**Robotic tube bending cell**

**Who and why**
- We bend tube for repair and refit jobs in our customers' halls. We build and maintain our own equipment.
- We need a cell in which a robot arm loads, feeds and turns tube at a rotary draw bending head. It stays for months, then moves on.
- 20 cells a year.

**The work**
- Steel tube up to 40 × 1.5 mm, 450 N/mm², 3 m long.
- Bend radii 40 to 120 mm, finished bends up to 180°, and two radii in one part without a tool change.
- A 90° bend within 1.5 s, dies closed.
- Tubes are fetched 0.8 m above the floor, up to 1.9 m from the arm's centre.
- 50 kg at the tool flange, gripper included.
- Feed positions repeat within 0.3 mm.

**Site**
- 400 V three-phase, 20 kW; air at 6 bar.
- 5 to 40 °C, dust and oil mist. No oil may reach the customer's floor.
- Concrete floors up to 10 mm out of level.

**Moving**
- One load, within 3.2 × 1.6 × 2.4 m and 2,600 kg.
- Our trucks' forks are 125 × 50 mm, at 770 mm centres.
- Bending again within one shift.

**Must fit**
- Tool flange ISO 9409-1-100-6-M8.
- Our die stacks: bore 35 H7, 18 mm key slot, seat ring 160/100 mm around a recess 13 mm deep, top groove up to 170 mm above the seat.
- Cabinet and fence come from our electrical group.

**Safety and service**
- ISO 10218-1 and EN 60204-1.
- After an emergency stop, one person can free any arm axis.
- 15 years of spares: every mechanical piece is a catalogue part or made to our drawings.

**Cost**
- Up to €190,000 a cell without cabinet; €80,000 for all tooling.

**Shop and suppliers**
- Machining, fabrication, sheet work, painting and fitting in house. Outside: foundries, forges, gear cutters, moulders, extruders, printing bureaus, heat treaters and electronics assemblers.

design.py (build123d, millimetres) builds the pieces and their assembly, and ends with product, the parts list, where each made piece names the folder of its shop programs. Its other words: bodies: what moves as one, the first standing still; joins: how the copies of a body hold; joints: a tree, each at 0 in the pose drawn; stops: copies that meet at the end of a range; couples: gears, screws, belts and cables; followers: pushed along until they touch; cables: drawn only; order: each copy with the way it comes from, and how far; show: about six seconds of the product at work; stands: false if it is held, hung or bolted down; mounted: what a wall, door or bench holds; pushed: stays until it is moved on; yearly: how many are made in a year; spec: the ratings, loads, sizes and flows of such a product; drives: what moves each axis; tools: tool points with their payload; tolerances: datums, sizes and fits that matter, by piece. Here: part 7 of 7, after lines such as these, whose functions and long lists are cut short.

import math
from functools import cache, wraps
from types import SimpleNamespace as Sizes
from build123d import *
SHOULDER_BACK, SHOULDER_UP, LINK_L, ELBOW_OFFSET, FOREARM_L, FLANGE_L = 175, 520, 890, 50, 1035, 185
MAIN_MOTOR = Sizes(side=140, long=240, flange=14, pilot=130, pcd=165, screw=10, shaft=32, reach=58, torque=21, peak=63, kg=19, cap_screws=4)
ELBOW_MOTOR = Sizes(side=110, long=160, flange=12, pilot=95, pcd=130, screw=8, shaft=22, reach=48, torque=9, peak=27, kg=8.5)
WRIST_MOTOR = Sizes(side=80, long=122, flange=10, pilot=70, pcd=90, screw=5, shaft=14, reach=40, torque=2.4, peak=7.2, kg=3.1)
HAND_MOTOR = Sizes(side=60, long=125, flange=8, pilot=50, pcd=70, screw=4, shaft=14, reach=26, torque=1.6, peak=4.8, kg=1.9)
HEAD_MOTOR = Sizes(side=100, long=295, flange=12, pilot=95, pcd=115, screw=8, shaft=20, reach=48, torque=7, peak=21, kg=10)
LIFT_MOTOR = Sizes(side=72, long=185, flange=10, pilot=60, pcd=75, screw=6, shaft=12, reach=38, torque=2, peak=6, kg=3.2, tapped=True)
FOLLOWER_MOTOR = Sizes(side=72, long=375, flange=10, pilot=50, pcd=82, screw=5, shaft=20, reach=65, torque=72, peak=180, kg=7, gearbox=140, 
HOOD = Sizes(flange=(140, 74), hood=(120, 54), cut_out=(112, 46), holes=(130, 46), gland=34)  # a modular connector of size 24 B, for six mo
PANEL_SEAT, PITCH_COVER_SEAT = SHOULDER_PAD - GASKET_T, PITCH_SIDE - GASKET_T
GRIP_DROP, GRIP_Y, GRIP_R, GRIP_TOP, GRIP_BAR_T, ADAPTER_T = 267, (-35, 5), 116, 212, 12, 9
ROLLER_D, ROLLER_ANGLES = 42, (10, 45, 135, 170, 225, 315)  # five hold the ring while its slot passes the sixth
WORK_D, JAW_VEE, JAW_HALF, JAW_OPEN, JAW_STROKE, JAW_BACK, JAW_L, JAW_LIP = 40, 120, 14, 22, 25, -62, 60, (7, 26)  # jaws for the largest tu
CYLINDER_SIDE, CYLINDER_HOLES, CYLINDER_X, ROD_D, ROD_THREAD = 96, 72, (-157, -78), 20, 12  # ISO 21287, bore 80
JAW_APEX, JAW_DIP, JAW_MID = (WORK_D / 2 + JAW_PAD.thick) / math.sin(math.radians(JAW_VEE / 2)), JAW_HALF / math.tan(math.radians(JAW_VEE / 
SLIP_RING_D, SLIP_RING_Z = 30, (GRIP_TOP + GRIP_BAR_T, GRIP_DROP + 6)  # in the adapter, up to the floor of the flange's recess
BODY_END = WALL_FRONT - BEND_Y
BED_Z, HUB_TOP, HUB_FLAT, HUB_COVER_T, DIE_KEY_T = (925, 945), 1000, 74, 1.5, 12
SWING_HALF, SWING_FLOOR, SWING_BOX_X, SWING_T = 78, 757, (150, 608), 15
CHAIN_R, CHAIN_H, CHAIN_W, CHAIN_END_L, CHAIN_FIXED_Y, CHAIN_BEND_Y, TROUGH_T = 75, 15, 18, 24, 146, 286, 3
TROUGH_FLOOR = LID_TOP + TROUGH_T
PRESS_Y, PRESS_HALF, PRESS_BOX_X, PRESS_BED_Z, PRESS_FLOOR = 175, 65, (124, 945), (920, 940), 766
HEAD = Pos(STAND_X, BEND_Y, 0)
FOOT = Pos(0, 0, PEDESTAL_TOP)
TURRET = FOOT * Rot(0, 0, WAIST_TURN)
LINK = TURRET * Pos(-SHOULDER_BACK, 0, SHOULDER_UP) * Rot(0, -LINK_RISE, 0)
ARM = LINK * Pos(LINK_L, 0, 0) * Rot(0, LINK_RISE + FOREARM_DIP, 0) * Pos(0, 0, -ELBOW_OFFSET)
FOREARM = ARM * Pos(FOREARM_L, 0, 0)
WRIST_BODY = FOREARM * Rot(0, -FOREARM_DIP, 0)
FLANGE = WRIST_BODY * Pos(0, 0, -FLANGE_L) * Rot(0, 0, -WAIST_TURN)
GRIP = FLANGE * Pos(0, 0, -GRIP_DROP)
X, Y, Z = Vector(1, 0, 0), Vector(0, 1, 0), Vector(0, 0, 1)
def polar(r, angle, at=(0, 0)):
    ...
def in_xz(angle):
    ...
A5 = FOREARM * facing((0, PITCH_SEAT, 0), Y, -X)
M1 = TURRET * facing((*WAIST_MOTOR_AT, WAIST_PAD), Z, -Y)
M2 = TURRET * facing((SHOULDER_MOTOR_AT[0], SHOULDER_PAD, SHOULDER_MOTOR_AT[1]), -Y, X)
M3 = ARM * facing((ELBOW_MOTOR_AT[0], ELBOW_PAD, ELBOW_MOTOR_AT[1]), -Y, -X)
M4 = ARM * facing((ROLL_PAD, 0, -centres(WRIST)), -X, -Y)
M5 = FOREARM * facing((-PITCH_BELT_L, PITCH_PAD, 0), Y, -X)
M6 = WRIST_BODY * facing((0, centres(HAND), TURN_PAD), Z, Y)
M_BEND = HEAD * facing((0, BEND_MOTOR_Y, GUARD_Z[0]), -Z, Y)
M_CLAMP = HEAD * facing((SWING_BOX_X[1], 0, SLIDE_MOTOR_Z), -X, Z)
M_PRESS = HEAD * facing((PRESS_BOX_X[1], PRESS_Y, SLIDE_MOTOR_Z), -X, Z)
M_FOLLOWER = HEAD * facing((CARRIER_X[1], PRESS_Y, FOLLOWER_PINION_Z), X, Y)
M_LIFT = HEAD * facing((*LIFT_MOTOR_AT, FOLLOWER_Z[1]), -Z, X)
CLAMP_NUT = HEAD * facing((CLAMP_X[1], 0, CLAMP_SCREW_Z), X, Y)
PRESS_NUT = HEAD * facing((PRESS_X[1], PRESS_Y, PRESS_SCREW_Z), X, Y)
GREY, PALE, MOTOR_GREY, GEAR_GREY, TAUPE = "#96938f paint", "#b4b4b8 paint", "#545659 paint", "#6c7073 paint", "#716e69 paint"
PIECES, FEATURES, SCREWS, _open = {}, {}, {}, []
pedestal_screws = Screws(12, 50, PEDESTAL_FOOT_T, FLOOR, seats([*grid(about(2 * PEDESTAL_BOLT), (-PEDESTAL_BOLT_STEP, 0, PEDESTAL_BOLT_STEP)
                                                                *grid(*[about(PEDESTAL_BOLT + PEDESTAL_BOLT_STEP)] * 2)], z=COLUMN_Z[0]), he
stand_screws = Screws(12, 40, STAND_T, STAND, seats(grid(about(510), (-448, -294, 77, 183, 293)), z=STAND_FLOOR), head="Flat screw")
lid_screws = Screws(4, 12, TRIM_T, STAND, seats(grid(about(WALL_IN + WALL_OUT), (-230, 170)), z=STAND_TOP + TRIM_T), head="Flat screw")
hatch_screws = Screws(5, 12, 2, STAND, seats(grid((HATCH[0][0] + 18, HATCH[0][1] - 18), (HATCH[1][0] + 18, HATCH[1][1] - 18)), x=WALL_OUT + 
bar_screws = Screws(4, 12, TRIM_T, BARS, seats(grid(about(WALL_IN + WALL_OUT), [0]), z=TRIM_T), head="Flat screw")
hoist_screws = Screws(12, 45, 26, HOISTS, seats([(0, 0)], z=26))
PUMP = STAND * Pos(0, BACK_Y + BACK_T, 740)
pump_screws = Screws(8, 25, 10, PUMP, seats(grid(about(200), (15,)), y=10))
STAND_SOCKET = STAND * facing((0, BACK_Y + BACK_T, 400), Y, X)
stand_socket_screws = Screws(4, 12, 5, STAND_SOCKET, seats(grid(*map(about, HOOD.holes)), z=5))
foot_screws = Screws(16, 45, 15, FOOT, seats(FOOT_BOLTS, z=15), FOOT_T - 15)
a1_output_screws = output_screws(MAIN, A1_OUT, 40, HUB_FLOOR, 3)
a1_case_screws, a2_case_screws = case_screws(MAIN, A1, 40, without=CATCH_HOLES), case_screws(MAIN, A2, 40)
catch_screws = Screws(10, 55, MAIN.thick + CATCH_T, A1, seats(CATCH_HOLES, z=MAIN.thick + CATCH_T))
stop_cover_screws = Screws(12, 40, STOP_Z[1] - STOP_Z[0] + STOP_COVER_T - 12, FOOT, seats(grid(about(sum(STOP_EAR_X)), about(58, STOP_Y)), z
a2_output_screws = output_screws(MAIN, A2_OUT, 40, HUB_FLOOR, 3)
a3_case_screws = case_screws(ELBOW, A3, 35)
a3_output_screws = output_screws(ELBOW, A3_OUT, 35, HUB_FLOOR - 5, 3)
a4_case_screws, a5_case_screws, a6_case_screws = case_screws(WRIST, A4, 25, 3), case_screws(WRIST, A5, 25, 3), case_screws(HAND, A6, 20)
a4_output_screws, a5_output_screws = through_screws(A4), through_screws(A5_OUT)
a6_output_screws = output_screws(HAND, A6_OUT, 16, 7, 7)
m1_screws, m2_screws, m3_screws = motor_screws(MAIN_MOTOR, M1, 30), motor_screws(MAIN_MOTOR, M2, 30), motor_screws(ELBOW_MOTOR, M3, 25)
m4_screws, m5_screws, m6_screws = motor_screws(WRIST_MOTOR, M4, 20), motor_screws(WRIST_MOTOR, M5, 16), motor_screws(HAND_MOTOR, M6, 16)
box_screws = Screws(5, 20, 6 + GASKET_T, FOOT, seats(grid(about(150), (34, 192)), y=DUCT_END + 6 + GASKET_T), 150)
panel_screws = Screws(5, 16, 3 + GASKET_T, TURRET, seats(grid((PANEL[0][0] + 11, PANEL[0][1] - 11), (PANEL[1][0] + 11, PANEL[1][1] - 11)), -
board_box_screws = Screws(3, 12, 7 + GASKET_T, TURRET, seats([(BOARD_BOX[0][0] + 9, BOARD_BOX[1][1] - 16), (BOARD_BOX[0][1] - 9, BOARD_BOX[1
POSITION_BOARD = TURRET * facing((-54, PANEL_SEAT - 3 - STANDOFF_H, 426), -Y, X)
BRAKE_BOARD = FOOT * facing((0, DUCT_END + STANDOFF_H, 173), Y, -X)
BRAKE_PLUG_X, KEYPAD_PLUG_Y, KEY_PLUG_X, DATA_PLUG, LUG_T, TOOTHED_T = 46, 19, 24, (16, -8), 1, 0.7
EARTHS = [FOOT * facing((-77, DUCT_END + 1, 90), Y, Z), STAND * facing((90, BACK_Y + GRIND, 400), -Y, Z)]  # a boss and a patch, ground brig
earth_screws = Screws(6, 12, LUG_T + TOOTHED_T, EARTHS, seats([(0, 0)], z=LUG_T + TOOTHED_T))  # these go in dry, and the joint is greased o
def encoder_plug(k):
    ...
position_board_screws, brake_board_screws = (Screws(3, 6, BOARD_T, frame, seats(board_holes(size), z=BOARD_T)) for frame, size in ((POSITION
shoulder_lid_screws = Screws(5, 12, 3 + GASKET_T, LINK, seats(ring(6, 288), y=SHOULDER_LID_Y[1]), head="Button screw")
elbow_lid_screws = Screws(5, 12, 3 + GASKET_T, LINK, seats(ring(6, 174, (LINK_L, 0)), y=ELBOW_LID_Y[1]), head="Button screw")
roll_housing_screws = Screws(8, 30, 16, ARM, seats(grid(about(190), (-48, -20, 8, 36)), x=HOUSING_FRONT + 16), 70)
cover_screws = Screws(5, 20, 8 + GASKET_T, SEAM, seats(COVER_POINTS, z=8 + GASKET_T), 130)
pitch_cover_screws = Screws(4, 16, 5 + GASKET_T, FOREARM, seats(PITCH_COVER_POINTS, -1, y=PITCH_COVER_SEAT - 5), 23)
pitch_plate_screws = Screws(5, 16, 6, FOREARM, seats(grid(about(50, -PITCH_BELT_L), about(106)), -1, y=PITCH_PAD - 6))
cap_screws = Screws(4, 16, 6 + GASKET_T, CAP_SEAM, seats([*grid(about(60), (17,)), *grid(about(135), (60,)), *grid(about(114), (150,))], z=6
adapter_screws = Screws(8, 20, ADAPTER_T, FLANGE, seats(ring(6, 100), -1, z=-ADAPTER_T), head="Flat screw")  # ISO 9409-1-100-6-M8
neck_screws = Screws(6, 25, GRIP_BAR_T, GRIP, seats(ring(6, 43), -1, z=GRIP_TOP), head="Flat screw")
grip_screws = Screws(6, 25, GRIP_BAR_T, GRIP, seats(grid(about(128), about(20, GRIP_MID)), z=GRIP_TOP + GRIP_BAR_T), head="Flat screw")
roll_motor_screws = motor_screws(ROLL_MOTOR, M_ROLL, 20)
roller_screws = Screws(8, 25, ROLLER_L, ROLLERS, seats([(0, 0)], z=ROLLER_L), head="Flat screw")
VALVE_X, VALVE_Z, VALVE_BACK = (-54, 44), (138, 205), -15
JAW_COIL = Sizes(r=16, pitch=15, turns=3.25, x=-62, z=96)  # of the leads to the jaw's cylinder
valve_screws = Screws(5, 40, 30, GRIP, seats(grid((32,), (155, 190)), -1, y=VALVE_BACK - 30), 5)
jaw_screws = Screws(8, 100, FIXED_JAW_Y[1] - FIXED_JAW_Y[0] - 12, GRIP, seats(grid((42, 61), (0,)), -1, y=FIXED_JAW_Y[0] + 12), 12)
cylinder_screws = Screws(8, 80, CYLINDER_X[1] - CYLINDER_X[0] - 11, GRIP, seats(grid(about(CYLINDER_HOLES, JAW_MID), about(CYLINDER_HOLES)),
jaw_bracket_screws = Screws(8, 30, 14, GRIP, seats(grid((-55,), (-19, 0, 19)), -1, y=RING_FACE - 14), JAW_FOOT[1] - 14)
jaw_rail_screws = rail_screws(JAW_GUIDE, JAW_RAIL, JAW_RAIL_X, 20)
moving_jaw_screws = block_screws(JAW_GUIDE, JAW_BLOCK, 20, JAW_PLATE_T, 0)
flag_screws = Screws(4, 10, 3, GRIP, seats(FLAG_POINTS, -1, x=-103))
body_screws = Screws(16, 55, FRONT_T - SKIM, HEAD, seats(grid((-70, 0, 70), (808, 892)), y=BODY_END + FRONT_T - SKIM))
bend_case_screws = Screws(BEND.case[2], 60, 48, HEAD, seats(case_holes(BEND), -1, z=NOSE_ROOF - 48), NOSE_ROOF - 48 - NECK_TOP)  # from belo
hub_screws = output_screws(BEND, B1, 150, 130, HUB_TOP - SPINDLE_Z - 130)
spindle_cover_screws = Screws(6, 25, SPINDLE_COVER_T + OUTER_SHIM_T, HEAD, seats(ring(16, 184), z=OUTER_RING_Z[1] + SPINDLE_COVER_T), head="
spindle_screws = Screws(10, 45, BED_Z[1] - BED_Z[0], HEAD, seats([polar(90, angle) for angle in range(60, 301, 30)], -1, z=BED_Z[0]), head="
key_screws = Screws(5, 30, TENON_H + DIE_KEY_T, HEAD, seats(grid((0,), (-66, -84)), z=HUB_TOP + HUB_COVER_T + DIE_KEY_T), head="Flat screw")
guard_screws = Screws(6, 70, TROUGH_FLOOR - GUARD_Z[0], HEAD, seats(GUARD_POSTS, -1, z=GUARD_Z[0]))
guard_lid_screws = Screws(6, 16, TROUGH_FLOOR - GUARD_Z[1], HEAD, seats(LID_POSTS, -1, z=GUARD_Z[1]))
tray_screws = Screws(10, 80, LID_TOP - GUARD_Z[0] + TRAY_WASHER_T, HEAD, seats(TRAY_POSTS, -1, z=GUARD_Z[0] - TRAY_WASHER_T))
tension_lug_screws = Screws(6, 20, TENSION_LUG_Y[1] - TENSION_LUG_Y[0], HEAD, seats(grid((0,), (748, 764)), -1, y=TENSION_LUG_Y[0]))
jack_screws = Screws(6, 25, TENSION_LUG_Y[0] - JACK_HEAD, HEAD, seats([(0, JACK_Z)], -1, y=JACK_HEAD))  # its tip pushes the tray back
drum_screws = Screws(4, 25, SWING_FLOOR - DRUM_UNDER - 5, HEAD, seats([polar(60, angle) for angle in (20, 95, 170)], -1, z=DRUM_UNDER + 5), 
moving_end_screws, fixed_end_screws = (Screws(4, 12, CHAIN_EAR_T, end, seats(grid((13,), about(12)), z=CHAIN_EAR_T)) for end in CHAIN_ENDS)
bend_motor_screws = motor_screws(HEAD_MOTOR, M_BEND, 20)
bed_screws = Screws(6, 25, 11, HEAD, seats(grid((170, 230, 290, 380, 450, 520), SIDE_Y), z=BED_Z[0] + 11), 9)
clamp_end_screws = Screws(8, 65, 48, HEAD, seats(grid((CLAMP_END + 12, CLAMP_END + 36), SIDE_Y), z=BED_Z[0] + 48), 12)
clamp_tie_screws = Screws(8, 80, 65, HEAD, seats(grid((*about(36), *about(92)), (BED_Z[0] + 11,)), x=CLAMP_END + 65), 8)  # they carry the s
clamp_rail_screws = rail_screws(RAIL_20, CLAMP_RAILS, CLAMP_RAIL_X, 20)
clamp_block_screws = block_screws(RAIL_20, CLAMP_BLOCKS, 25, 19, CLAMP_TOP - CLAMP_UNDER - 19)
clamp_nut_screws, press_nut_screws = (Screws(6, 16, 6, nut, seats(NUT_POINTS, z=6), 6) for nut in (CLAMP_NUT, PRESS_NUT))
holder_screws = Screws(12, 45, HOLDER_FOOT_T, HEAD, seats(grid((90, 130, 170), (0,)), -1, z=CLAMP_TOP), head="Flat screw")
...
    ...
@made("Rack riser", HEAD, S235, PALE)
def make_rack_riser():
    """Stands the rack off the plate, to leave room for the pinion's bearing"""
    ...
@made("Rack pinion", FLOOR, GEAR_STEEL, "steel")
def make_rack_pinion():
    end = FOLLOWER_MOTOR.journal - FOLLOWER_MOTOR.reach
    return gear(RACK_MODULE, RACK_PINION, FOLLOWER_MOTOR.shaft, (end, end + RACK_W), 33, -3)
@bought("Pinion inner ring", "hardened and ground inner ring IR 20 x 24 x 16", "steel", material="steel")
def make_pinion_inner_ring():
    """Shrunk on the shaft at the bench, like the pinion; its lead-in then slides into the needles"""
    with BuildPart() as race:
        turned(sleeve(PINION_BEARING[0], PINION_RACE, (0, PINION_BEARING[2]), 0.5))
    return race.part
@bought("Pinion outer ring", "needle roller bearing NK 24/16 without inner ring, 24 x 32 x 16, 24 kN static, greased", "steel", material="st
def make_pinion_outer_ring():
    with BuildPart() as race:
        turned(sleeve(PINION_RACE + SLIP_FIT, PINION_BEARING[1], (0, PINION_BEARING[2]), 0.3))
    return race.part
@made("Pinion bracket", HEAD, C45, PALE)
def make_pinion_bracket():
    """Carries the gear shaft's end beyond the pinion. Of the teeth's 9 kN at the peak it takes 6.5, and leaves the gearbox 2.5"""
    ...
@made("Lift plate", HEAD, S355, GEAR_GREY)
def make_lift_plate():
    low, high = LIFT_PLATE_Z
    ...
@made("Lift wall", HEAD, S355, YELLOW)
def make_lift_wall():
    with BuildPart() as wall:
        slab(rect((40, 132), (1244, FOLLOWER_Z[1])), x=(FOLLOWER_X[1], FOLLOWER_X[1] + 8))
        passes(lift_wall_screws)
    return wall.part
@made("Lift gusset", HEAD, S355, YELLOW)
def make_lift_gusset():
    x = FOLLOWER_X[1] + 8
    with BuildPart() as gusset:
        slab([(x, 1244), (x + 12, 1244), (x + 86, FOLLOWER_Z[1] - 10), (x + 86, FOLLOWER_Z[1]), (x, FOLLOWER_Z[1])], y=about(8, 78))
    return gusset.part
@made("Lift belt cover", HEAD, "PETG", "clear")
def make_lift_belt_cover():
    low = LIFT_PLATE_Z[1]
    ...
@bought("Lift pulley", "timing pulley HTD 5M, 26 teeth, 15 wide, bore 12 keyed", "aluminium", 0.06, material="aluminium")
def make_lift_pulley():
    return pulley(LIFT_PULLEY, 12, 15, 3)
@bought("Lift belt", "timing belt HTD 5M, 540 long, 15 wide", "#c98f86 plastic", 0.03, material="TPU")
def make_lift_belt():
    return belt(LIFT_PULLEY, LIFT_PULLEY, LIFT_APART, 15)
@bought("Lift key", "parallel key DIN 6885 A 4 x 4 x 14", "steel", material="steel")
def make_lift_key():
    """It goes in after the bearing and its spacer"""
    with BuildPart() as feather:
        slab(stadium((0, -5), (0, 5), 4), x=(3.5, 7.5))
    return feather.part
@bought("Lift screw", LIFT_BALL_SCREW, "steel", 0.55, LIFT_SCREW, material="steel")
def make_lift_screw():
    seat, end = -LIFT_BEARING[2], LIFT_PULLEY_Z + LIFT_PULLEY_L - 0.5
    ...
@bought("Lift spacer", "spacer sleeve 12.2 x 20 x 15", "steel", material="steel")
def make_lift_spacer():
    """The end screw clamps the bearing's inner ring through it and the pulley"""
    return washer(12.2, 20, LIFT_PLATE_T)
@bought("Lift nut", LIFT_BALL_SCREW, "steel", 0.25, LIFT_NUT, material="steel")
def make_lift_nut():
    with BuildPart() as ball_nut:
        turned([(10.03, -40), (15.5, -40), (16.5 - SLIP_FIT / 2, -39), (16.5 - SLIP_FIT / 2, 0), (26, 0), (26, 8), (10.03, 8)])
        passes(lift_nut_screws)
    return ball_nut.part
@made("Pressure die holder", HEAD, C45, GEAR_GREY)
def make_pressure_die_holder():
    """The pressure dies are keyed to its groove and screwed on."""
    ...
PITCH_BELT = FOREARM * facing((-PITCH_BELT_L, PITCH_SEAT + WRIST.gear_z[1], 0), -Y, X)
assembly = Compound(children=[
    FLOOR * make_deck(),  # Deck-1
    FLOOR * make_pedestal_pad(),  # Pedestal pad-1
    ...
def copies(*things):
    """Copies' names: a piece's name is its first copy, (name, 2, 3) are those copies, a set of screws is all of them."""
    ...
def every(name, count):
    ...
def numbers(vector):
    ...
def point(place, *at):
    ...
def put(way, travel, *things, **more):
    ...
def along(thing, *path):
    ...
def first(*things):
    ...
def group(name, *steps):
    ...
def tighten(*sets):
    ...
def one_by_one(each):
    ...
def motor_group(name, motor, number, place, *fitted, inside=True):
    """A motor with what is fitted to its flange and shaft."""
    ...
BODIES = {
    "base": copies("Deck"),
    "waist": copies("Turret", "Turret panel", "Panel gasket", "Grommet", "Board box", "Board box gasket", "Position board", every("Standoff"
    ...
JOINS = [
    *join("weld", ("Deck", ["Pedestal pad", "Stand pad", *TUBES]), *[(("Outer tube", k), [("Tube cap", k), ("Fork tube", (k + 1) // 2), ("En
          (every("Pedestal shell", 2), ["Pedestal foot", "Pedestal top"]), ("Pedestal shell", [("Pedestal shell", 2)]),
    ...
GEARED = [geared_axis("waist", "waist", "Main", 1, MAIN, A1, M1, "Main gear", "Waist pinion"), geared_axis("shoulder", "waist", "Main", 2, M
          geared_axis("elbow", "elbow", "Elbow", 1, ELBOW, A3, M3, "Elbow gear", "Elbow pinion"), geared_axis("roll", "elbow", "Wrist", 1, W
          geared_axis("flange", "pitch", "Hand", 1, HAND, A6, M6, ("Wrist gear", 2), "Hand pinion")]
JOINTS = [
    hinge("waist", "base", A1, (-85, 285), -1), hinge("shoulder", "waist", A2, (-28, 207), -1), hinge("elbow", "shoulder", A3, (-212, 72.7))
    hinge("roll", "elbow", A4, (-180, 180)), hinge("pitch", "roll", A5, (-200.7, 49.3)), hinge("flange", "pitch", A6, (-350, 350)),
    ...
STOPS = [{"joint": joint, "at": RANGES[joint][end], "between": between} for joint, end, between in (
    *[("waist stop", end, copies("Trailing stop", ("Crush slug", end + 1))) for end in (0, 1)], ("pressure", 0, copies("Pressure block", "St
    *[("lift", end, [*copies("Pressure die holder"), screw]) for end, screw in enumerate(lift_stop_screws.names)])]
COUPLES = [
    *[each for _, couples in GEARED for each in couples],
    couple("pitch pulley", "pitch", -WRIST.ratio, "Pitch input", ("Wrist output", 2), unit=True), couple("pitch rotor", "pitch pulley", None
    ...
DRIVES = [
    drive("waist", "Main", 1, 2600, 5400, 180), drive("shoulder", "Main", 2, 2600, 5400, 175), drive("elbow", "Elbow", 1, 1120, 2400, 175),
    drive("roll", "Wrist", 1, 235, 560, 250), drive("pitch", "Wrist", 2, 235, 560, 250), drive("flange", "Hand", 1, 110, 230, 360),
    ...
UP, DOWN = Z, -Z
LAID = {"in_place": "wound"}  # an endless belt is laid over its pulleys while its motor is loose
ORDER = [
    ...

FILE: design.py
    put(A5, 100, "@wrist"), *tighten(a5_output_screws),
    motor_group("pitch motor", "Wrist", 2, M5, "Pitch motor plate", tighten(m5_screws), "Pitch drive pulley"),
    put(PITCH_BELT, 190, "@pitch motor"), *tighten(pitch_plate_screws), put(PITCH_BELT, 40, "Pitch pulley"), put(PITCH_BELT, 10, "Circlip"), first("Pitch belt") | LAID,
    put(PITCH_BELT, 40, "Pitch gasket"), put(PITCH_BELT, 40, "Pitch cover"), *tighten(pitch_cover_screws),
    put(DOWN, 30, "Tool flange"), *tighten(a6_output_screws), put(DOWN, 20, "Flange pin"), put(DOWN, 30, "Gripper adapter"), *one_by_one(adapter_screws), put(DOWN, 60, "Slip ring"), put(DOWN, 30, "Gripper bar"), *tighten(neck_screws),
    group("jaw", first("Moving jaw"), put(Y, 20, "Jaw block"), tighten(moving_jaw_screws), put(X, 8, ("Jaw pad", 3, 4))),
    group("fixed jaw", first("Fixed jaw"), put(-X, 20, ("Jaw pad", 1, 2))),
    group("gripper motor", first("Gripper motor", "Gripper rotor", every("Gripper plug", 2)), put(-Y, 50, "Ring pinion")),
    group("gripper", first("Gripper body"), put(UP, 20, ("Flange pin", 2, 3)), put(-Y, 50, "Gripper ring"), [along(("Cam roller", k), 5 * in_xz(angle), -40 * Y) for k, angle in enumerate(ROLLER_ANGLES, 1)], tighten(roller_screws),
          put(-Y, 30, "Jaw rail", "Cylinder bracket"), tighten(jaw_rail_screws, jaw_bracket_screws), put(X, 200, "@jaw"), put(-X, 40, "Jaw cylinder", "Jaw piston"), tighten(cylinder_screws),
          put(-Y, 120, "@fixed jaw"), tighten(jaw_screws), put(Y, 60, "@gripper motor"), tighten(roll_motor_screws), put(-Y, 40, "Jaw valve"), put(-X, 20, "Hose flag"), tighten(valve_screws, flag_screws)),
    put(DOWN, 30, "@gripper"), *tighten(grip_screws),
]


def on(body, frame, *points):
    return [(body, (frame * Pos(*at)).position) for at in points]


def cable(d, *runs, finish="black rubber"):
    stops = [stop for run in runs for stop in run]
    legs = [(b[1] - a[1]).normalized() for a, b in zip(stops, stops[1:])]
    ways = [legs[0], *[(a + b).normalized() for a, b in zip(legs, legs[1:])], legs[-1]]
    return {"d": d, "finish": finish, "through": [[body, numbers(at), numbers(way)] for (body, at), way in zip(stops, ways)]}


def lead_in(body, motor, m, y, z, d, way, reach=14):
    """The last stretch into a motor's plug."""
    return on(body, motor, *[(m.side / 2 + 0.6 * d, y, z + way * (1.5 * d + out)) for out in (reach, 0)])


def jaw_coil(lane):
    """One of the coil's three leads. It enters at the top, and leaves downward over the cylinder's ports."""
    c = JAW_COIL
    return on("tube roll", GRIP, *[(c.x - c.pitch * (lane / 3 + angle / 360), *polar(c.r, 90 + angle, (JAW_MID + c.r, c.z))) for angle in range(0, round(360 * c.turns) + 1, 45)])

def harness(u, v, start, end):
    """A lane of the arm's harness, u and v off its middle, from one station to another"""
    stations = [
        on("base", FOOT, (u, 230, 85 + v), (u, 90, 85 + v), (u, 25 + v, 125), (u, v, 185)) + on("waist", TURRET, (u, v, 290), (u, v, 345), (u, v - 25, 388), (u - 8, -72, 400 + v)),
        on("waist", TURRET, (u - 70, -80, 440 + v), (-135, -84 + u, 505 + v), (u - 168, -70, 520 + v), (u - 175, -40, 520 + v), (u - 175, 40, 520 + v))
        + on("shoulder", LINK, (u, 128, v), (32, 168 - u, v), (130, 170 - u, v), (300, 180 - u, v), (450, 200 - u, v), (600, 215 - u, v), (750, 209, v), (LINK_L - 78, 208.5, v), (LINK_L - 25 + u, 211, v), (LINK_L - 8 + u, 205, v), (LINK_L + u, 186, v)),
        on("elbow", ARM, (u, 100, ELBOW_OFFSET + v), (u, 52, ELBOW_OFFSET + v), (u + 6, 22, 36 + v)),
        on("elbow", ARM, (50, u, 14 + v), (140, u, 6 + v), (225, u, v), (280, u, v)) + on("roll", FOREARM, (FOREARM_START + 30, u, v), (-480, u, v), (-280, u, v)),
        on("roll", FOREARM, (-243, -30, v + u), (-236, -76, v + u), (-205, -98, 20 + v), (-140, -97, 20 + v), (-40, -99, v + u), (u - 10, -96, v), (u, -78, v), (u, -30, v)) + on("pitch", WRIST_BODY, (u, 0, v), (u, 17, v - 8)),
        on("pitch", WRIST_BODY, (u, 15, -40), (u, 10 + v, -72), (u, 6 + v, -93), (u, v, -125), (u, v, SLIP_RING_Z[1] - GRIP_DROP - FLANGE_L)),
    ]
    return [stop for station in stations[start:end] for stop in station]


def supply(k):
    return on("base", SOCKETS[0], (12 * k - 42, 0, 0), (10 * k - 35, 0, -40))


def from_slip_ring(u, v):
    return on("flange", GRIP, (u, v, SLIP_RING_Z[0] - 6), (u, v, GRIP_TOP - 2))


def feedback(k):
    """From an encoder's plug on the position board; the seventh is the controller's."""
    plug_at = [(*encoder_plug(k), 8)] if k < 6 else [(*DATA_PLUG, 8), (DATA_PLUG[0] + 6, DATA_PLUG[1] - 8, 26)]
    return on("waist", POSITION_BOARD, *plug_at, (10 * k - 30, -32, 22), (8 * k - 22, -48, 12), (8 * k - 22, -52, -16), (8 * k - 22, -40, -45))


def to_panel(k):
    x, z = [mid + off for mid, off in zip(PANEL_HOLE, PANEL_LEADS[k][1])]
    return on("waist", TURRET, (x + 20, -78, z - 45), (x, -104, z), (x, PANEL_SEAT + 4, z), (x, PANEL_SEAT - 7, z), (x, -140, z))


def into_stand(k):
    return on("base", STAND_SOCKET, (12 * k - 32, 0, 0), (12 * k - 32, 0, -90))


def through_body(u, v):
    return on("base", HEAD, *[(u, y, 850 + v) for y in (640, BODY_END + 40, BODY_END - 50)])


def to_slides(k):
    """From a clip under the head to one on the pressure slide, in a hanging loop that gives the slide its stroke; an energy chain would guide it"""
    y, (u, v) = 275 + 10 * k, ((-4, 4), (-3.5, -2.5), (4.5, 0))[k]
    eye = lambda *places: [(CLIP_EYE[0] + u, along, CLIP_EYE[1] + v) for along in places]
    return (on("base", HEAD, (30, y + 45, 835), (44, y + 15, 786)) + on("base", CLIPS[2], *eye(-20, 14)) + on("base", HEAD, (290, y, 705), (430, y, 800), (480, y - 15, 930))
            + on("pressure", CLIPS[1], (u - 25, -110, v + 24), *eye(-14, 14)))


def chain(lane=0):
    """The energy chain's way, from its fixed end to the swing arm's; lane: how far above its middle."""
    z, ends = TROUGH_FLOOR + CHAIN_W / 2 + 0.5 + lane, CHAIN_END_L / 2
    way = [(-CHAIN_R, CHAIN_FIXED_Y + ends), (-CHAIN_R, CHAIN_BEND_Y - 50), *[polar(CHAIN_R, angle, (0, CHAIN_BEND_Y)) for angle in range(180, -1, -30)], (CHAIN_R, CHAIN_BEND_Y - 50), (CHAIN_R, 100)]
    return on("base", HEAD, *[(x, y, z) for x, y in way]) + on("bend", HEAD, (CHAIN_R, 20, z), (CHAIN_R, -1, z))


def to_swing(lane):
    """Down out of the head's body, through the energy chain, and up into the swing arm's box."""
    z, (x, y) = TROUGH_FLOOR + CHAIN_W / 2 + 0.5 + lane, SWING_CABLE_HOLE
    return (on("base", HEAD, (-20, 260, 850 + lane), (-50, 190, 850 + lane), (-68, 130, 832), (-CHAIN_R, 104 + lane, 795), (-CHAIN_R, 110 + lane, z + 12), (-CHAIN_R, CHAIN_FIXED_Y - CHAIN_END_L / 2, z)) + chain(lane)
            + on("bend", HEAD, (CHAIN_R, -CHAIN_END_L - 1, z), (86, -47, z), (112, -55, z), (150, -46, z - 1), (180, -42, z - 1), (x - 20, y - 10, z - 4), (x - lane, y, SWING_FLOOR), (x - lane, y, 785)))


LEAD = "#4c4d4f plastic"
EARTH, GREASE = "#8fb52a plastic", "#d8d4c0 plastic"
# The cabinet takes 400 V three-phase, 32 A, behind its main switch and fuses, and feeds these rails, each with a fuse of its own:
#   560 V link, through each servo amplifier: 40 A peak to the main motors, 25 A to the head motors, 18 A to the elbow motor, 5 A to the others.
#     Arm and gripper by the motor connector and the harness; the head's five motors by the stand socket. Each cable holds its motor's PE; foot and stand have an earth screw each.
#   24 V 4 A for the arm's brakes, buffered by a battery: to the brake board, out through the safety contactor and back, and on in each motor's cable; the controller's six lines hang behind that contactor too.
#     The release switch goes round it to the keypad, so that the arm can be freed by hand after a stop. Gripper and head brakes straight from the cabinet.
#   24 V 1 A for the encoders: by the data connector to the position board, and from there to each arm motor; each has a data pair of its own. Gripper and head encoders lie in their motors' cables.
#   24 V 2 A for the pump, by the stand socket. 24 V 0.2 A for the jaw's valve and switches, and air at 6 bar from its own union, by the harness. All the gripper's lines pass the slip ring.
#   The emergency stops and the fence's door switches act on the cabinet's two-channel torque-off and drop the brakes' rail; the jaw stays as it is.
# The ties that hold the harness on both sides of each joint are left off
CABLES = [
    cable(25, on("base", SOCKETS[0] * Pos(HOOD.gland, 0, 0), (0, 0, 62), (0, 8, 110), (0, 45, 175), (0, 115, 215), (0, 170, 222)), finish=LEAD),
    cable(7, on("base", SOCKETS[1], (0, 0, 96), (0, 3, 110), (0, 16, 124), (0, 36, 129)), finish=LEAD),
    cable(1, on("base", KEYPAD, (0, 0, 0), (0, 0, -25)), on("base", BRAKE_BOARD, (0, KEYPAD_PLUG_Y, 40), (0, KEYPAD_PLUG_Y, 8))),
    cable(4, on("base", RELEASE_KEY, (0, 0, -32), (0, 0, -48)), on("base", BRAKE_BOARD, (KEY_PLUG_X, KEYPAD_PLUG_Y - 10, 50), (KEY_PLUG_X, KEYPAD_PLUG_Y, 30), (KEY_PLUG_X, KEYPAD_PLUG_Y, 9))),
    cable(5, supply(3), on("base", EARTHS[0], (45, 30, 40), (40, 4, 10), (20, 0, 3 + TOOTHED_T)), finish=EARTH),
    cable(5, into_stand(5)[:1], on("base", EARTHS[1], (0, 44, 15), (45, 20, 25), (42, 2, 8), (20, 0, 3 + TOOTHED_T)), finish=EARTH),
    cable(6, supply(7), on("base", BRAKE_BOARD, (-BRAKE_PLUG_X, -6, 45), (-BRAKE_PLUG_X, 0, 9))),
    cable(6, on("base", BRAKE_BOARD, (BRAKE_PLUG_X, 0, 9), (BRAKE_PLUG_X, -8, 40), (20, -50, 60)), supply(0)[::-1]),
    cable(7, on("base", SOCKETS[1], (0, 0, -13), (0, 0, -50)), harness(0, -20, 0, 1), feedback(6)[::-1]),
    cable(11, supply(0), harness(19, 0, 0, 1), to_panel(0), on("waist", TURRET, (-50, -172, 496), (60, -150, 482), (150, -105, 468), (168, -66, 500)), lead_in("waist", M1, MAIN_MOTOR, *MAIN_PLUGS[0]), finish=LEAD),
    cable(7, feedback(0), to_panel(1), on("waist", TURRET, (-50, -162, 502), (50, -140, 495), (120, -90, 488), (133, -62, 515)), lead_in("waist", M1, MAIN_MOTOR, *MAIN_PLUGS[1]), finish=LEAD),
    cable(11, supply(1), harness(-19, 0, 0, 1), to_panel(2), on("waist", TURRET, (-80, -185, 502), (-5, -195, 512), (34, -215, 570), (33, -245, 622)), lead_in("waist", M2, MAIN_MOTOR, *MAIN_PLUGS[0]), finish=LEAD),
    cable(7, feedback(1), to_panel(3), on("waist", TURRET, (-80, -200, 512), (-10, -215, 525), (26, -240, 570)), lead_in("waist", M2, MAIN_MOTOR, *MAIN_PLUGS[1]), finish=LEAD),
    *[cable(d, start, harness(u, v, begin, 3), on("elbow", ARM, (-10, -30, 60 + v / 3), (-90, -80, 64 + v / 4), (-165, -92, 55), (-178, -96, 16)), lead_in("elbow", M3, ELBOW_MOTOR, *ELBOW_PLUGS[0]))
      for d, start, begin, u, v in ((8, supply(2), 0, -2, 13), (3.5, feedback(2), 1, 3, -11))],
    *[cable(d, start, harness(u, v, begin, 3), on("elbow", ARM, (60, -30, 10 + v), (150, -54, 0), (178, -52, -35)), lead_in("elbow", M4, WRIST_MOTOR, *WRIST_PLUGS[0]))
      for d, start, begin, u, v in ((6, supply(3), 0, 10, -4), (3.5, feedback(3), 1, -10, 4))],
    *[cable(d, start, harness(u, v, begin, 4), on("roll", FOREARM, (-250, -18, v)), lead_in("roll", M5, WRIST_MOTOR, *WRIST_PLUGS[0]))
      for d, start, begin, u, v in ((5, supply(4), 0, 6, 5), (3.5, feedback(4), 1, -5.5, -5))],
    *[cable(d, start, harness(u, v, begin, 5)[:-1], on("pitch", WRIST_BODY, (u, 18, v + 5), (u, 23, 30), (u, 40, 54), (u, 80, 52), (u, 96, 34)), lead_in("pitch", M6, HAND_MOTOR, *HAND_PLUGS[0]))
      for d, start, begin, u, v in ((5, supply(5), 0, 0, 5.5), (3.5, feedback(5), 1, 0, -5))],
    *[cable(d, supply(6), harness(u, v, 0, 6), finish=finish) for d, u, v, finish in ((5, -3, 2.5, PALE), (5, -3, -2.5, PALE), (3, 3, 2, "black rubber"))],
    cable(4, on("base", SOCKETS[2], (0, 0, -16), (0, 0, -50)), harness(3, -2, 0, 6), finish="blue plastic"),
    *[cable(5, from_slip_ring(-3, 2.5 * lane), on("flange", GRIP, (-3, 10, 196), (-40, 60, 180), (-62, 150, 168)), on("flange", plug_at, (20, -40, 60), (20, -18, 82), (20, 0, 70), (20, 0, 52)), finish=PALE) for lane, plug_at in zip((1, -1), ROLL_PLUGS)],
    cable(4, from_slip_ring(3, -2), on("flange", GRIP, (3, -5, 196), (3, VALVE_BACK, 190)), finish="blue plastic"),
    cable(3, from_slip_ring(3, 2), on("flange", GRIP, (6, -3, 192), (6, VALVE_BACK, 186))),
    # To the jaw's cylinder and its switches: two air tubes and a cable, wound side by side into a coil that stretches as the ring turns
    *[cable(d, on("flange", GRIP, (x, VALVE_BACK - 34, VALVE_Z[0]), (x, VALVE_BACK - 37, VALVE_Z[0] - 12)), jaw_coil(lane), on("tube roll", GRIP, (port, JAW_MID, CYLINDER_SIDE / 2)))
      for lane, (d, x, port) in enumerate(((4, -24, CYLINDER_X[1] - 10), (3, -36, sum(CYLINDER_X) / 2), (4, -48, CYLINDER_X[0] + 10)))],
    cable(HOSE_D, on("shoulder", LINK, (LINK_L, 222, 0), (LINK_L, 244, 0)), on("elbow", ARM, (40, 278, 22), (130, 272, 12), (215, 226, 18), (HOSE_END[0], 170, HOSE_END[2]), HOSE_END), finish="#1d1d1f plastic"),  # an empty conduit for the user's media
    cable(10, into_stand(0), on("base", HEAD, (0, 760, 330), (0, 650, 330)), lead_in("base", M_BEND, HEAD_MOTOR, *HEAD_PLUGS[0], 30)),
    cable(10, into_stand(1), through_body(10, 0), on("base", HEAD, (10, 260, 850), (40, PRESS_Y + 10, 850), (100, PRESS_Y, 850), (400, PRESS_Y, 880)), lead_in("base", M_PRESS, HEAD_MOTOR, *HEAD_PLUGS[0], 40)),
    cable(10, into_stand(2), through_body(-10, 0), to_swing(-2), on("bend", HEAD, (240, -12, 850)), lead_in("bend", M_CLAMP, HEAD_MOTOR, *HEAD_PLUGS[0], 40)),
    cable(CHAIN_H, chain(), finish="black plastic"),  # the energy chain, which bends the clamp motor's cable on 7.5 diameters; its links are left off
    cable(8, into_stand(3), through_body(0, 11), to_slides(2), on("pressure", HEAD, (750, 246, 1085), (758, 230, 1125)),
          lead_in("pressure", M_FOLLOWER, FOLLOWER_MOTOR, *FOLLOWER_PLUGS[0], 22), finish=PALE),
    # The lift motor's cable goes on in a bow round the follower motor's tail, which gives the follower its stroke
    cable(7, into_stand(4), through_body(0, -11), to_slides(1), on("pressure", HEAD, (730, 244, 1055), (790, 235, 1085), (825, 170, 1105), (805, 95, 1110), (720, 50, 1110)),
          on("follower", HEAD, (580, 45, 1090), (480, 55, 1070), (446, 57, 1078)), lead_in("follower", M_LIFT, LIFT_MOTOR, *LIFT_PLUGS[0], 20), finish=PALE),
    # Grease for the two loaded ball nuts; the rails' blocks and the lift's nut are greased by hand.
    cable(4, on("base", PUMP, (3, 0, 0), (3, -70, 0)), through_body(11, -12), to_slides(0), on("pressure", PRESS_NUT, (64, 4, 0), (52, 0, 6), (37, 0, 6)), finish=GREASE),
    cable(4, on("base", PUMP, (-3, 0, 0), (-3, -70, 0)), through_body(-11, 12), to_swing(5), on("bend", HEAD, (240, 20, 880), (310, 34, 911), (490, 32, 905), *[(*GREASE_HOLE, z) for z in (BED_Z[0] - 8, BED_Z[0] + 2, BED_Z[1] + 4, BED_Z[1] + 20)], (522, 42, 1000)),
          on("clamp", CLAMP_NUT, (52, 30, 45), (56, 12, 16), (48, 1, 7), (37, 0, 6)), finish=GREASE),
    cable(6, on("base", STAND_SOCKET, (30, 0, 74), (30, -4, 100), (30, -40, 125)), on("base", PUMP, (40, 112, -200), (40, PUMP_Y, -90), (40, PUMP_Y, -50))),
    cable(22, on("base", STAND_SOCKET, (-15, 0, 74), (-15, 8, 115), (-15, 50, 175), (-15, 160, 205), (-15, 310, 210), (-15, 378, 250), (-15, 389, 300)), finish=LEAD),  # to the cabinet
]

# The work: a bend of 90 degrees on a radius of 80, in the dies' second level.
BEND_ANGLE, BEND_RADIUS, CLAMP_OPEN = 90, 80, 100
BEND_ARC = round(math.radians(BEND_ANGLE) * BEND_RADIUS)


def arm(*angles):
    return dict(zip(("waist", "shoulder", "elbow", "roll", "pitch", "flange"), angles))

product = {
    "name": "Robotic tube bending cell",
    "yearly": 20,
    "pieces": PIECES,
    "bodies": BODIES,
    "joins": JOINS,
    "joints": JOINTS,
    "stops": STOPS,
    "couples": COUPLES,
    "followers": [{"joint": "waist stop", "between": copies("Trailing stop", "Waist catch"), "pushed": True}],
    "drives": DRIVES,
    "tools": [{"on": "Tool flange-1", "at": point(FLANGE, 0, 0, 0), "payload_kg": 50}],  # the arm's rating, of which the gripper takes 19
    "tolerances": {"together": [["Follower carrier", "Pinion bracket"], ["Gripper bar", "Gripper body"]]},
    "cables": CABLES,
    "order": ORDER,
    "stands": False,
    "mounted": copies(every("Stud", 10), every("Floor plate", 10)),
    "show": [
        {"move": arm(40, 18, 8, 35, -10, 50) | {"clamp": CLAMP_OPEN}, "seconds": 0.7, "steady": True},
        {"move": arm(85, 5, 25, 0, -20, 85), "seconds": 0.7},  # down over a tube in the magazine
        {"move": {"jaw": JAW_OPEN}, "seconds": 0.2},
        {"move": arm(9.7, 11.2, 1.8, 0, 9.4, 9.7) | {"lift": 40}, "seconds": 0.9},  # above the open dies
        {"move": arm(5.5, 5.8, 8.5, 0, -2.7, 5.5), "seconds": 0.5},  # the tube lies level along y, against the bend die
        {"move": {"clamp": 54, "pressure": -38}, "seconds": 0.5},
        {"move": arm(0.7, 4.8, 6.7, 0, -1.9, 0.7) | {"bend": BEND_ANGLE, "follower": -BEND_ARC}, "seconds": 1.2},  # gripper and pressure die go with the tube as it is drawn in
        {"move": {"clamp": CLAMP_OPEN, "pressure": 0}, "seconds": 0.4},
        {"move": {"bend": 0, "follower": 0}, "seconds": 0.8},
        {"move": {"tube roll": 90}, "seconds": 0.5},  # into the plane of the next bend
    ],
    "spec": {"grams": 2300000, "volts": 400, "watts": 20000, "mates": [["Tool flange-1", "PCD 100"]]},
}
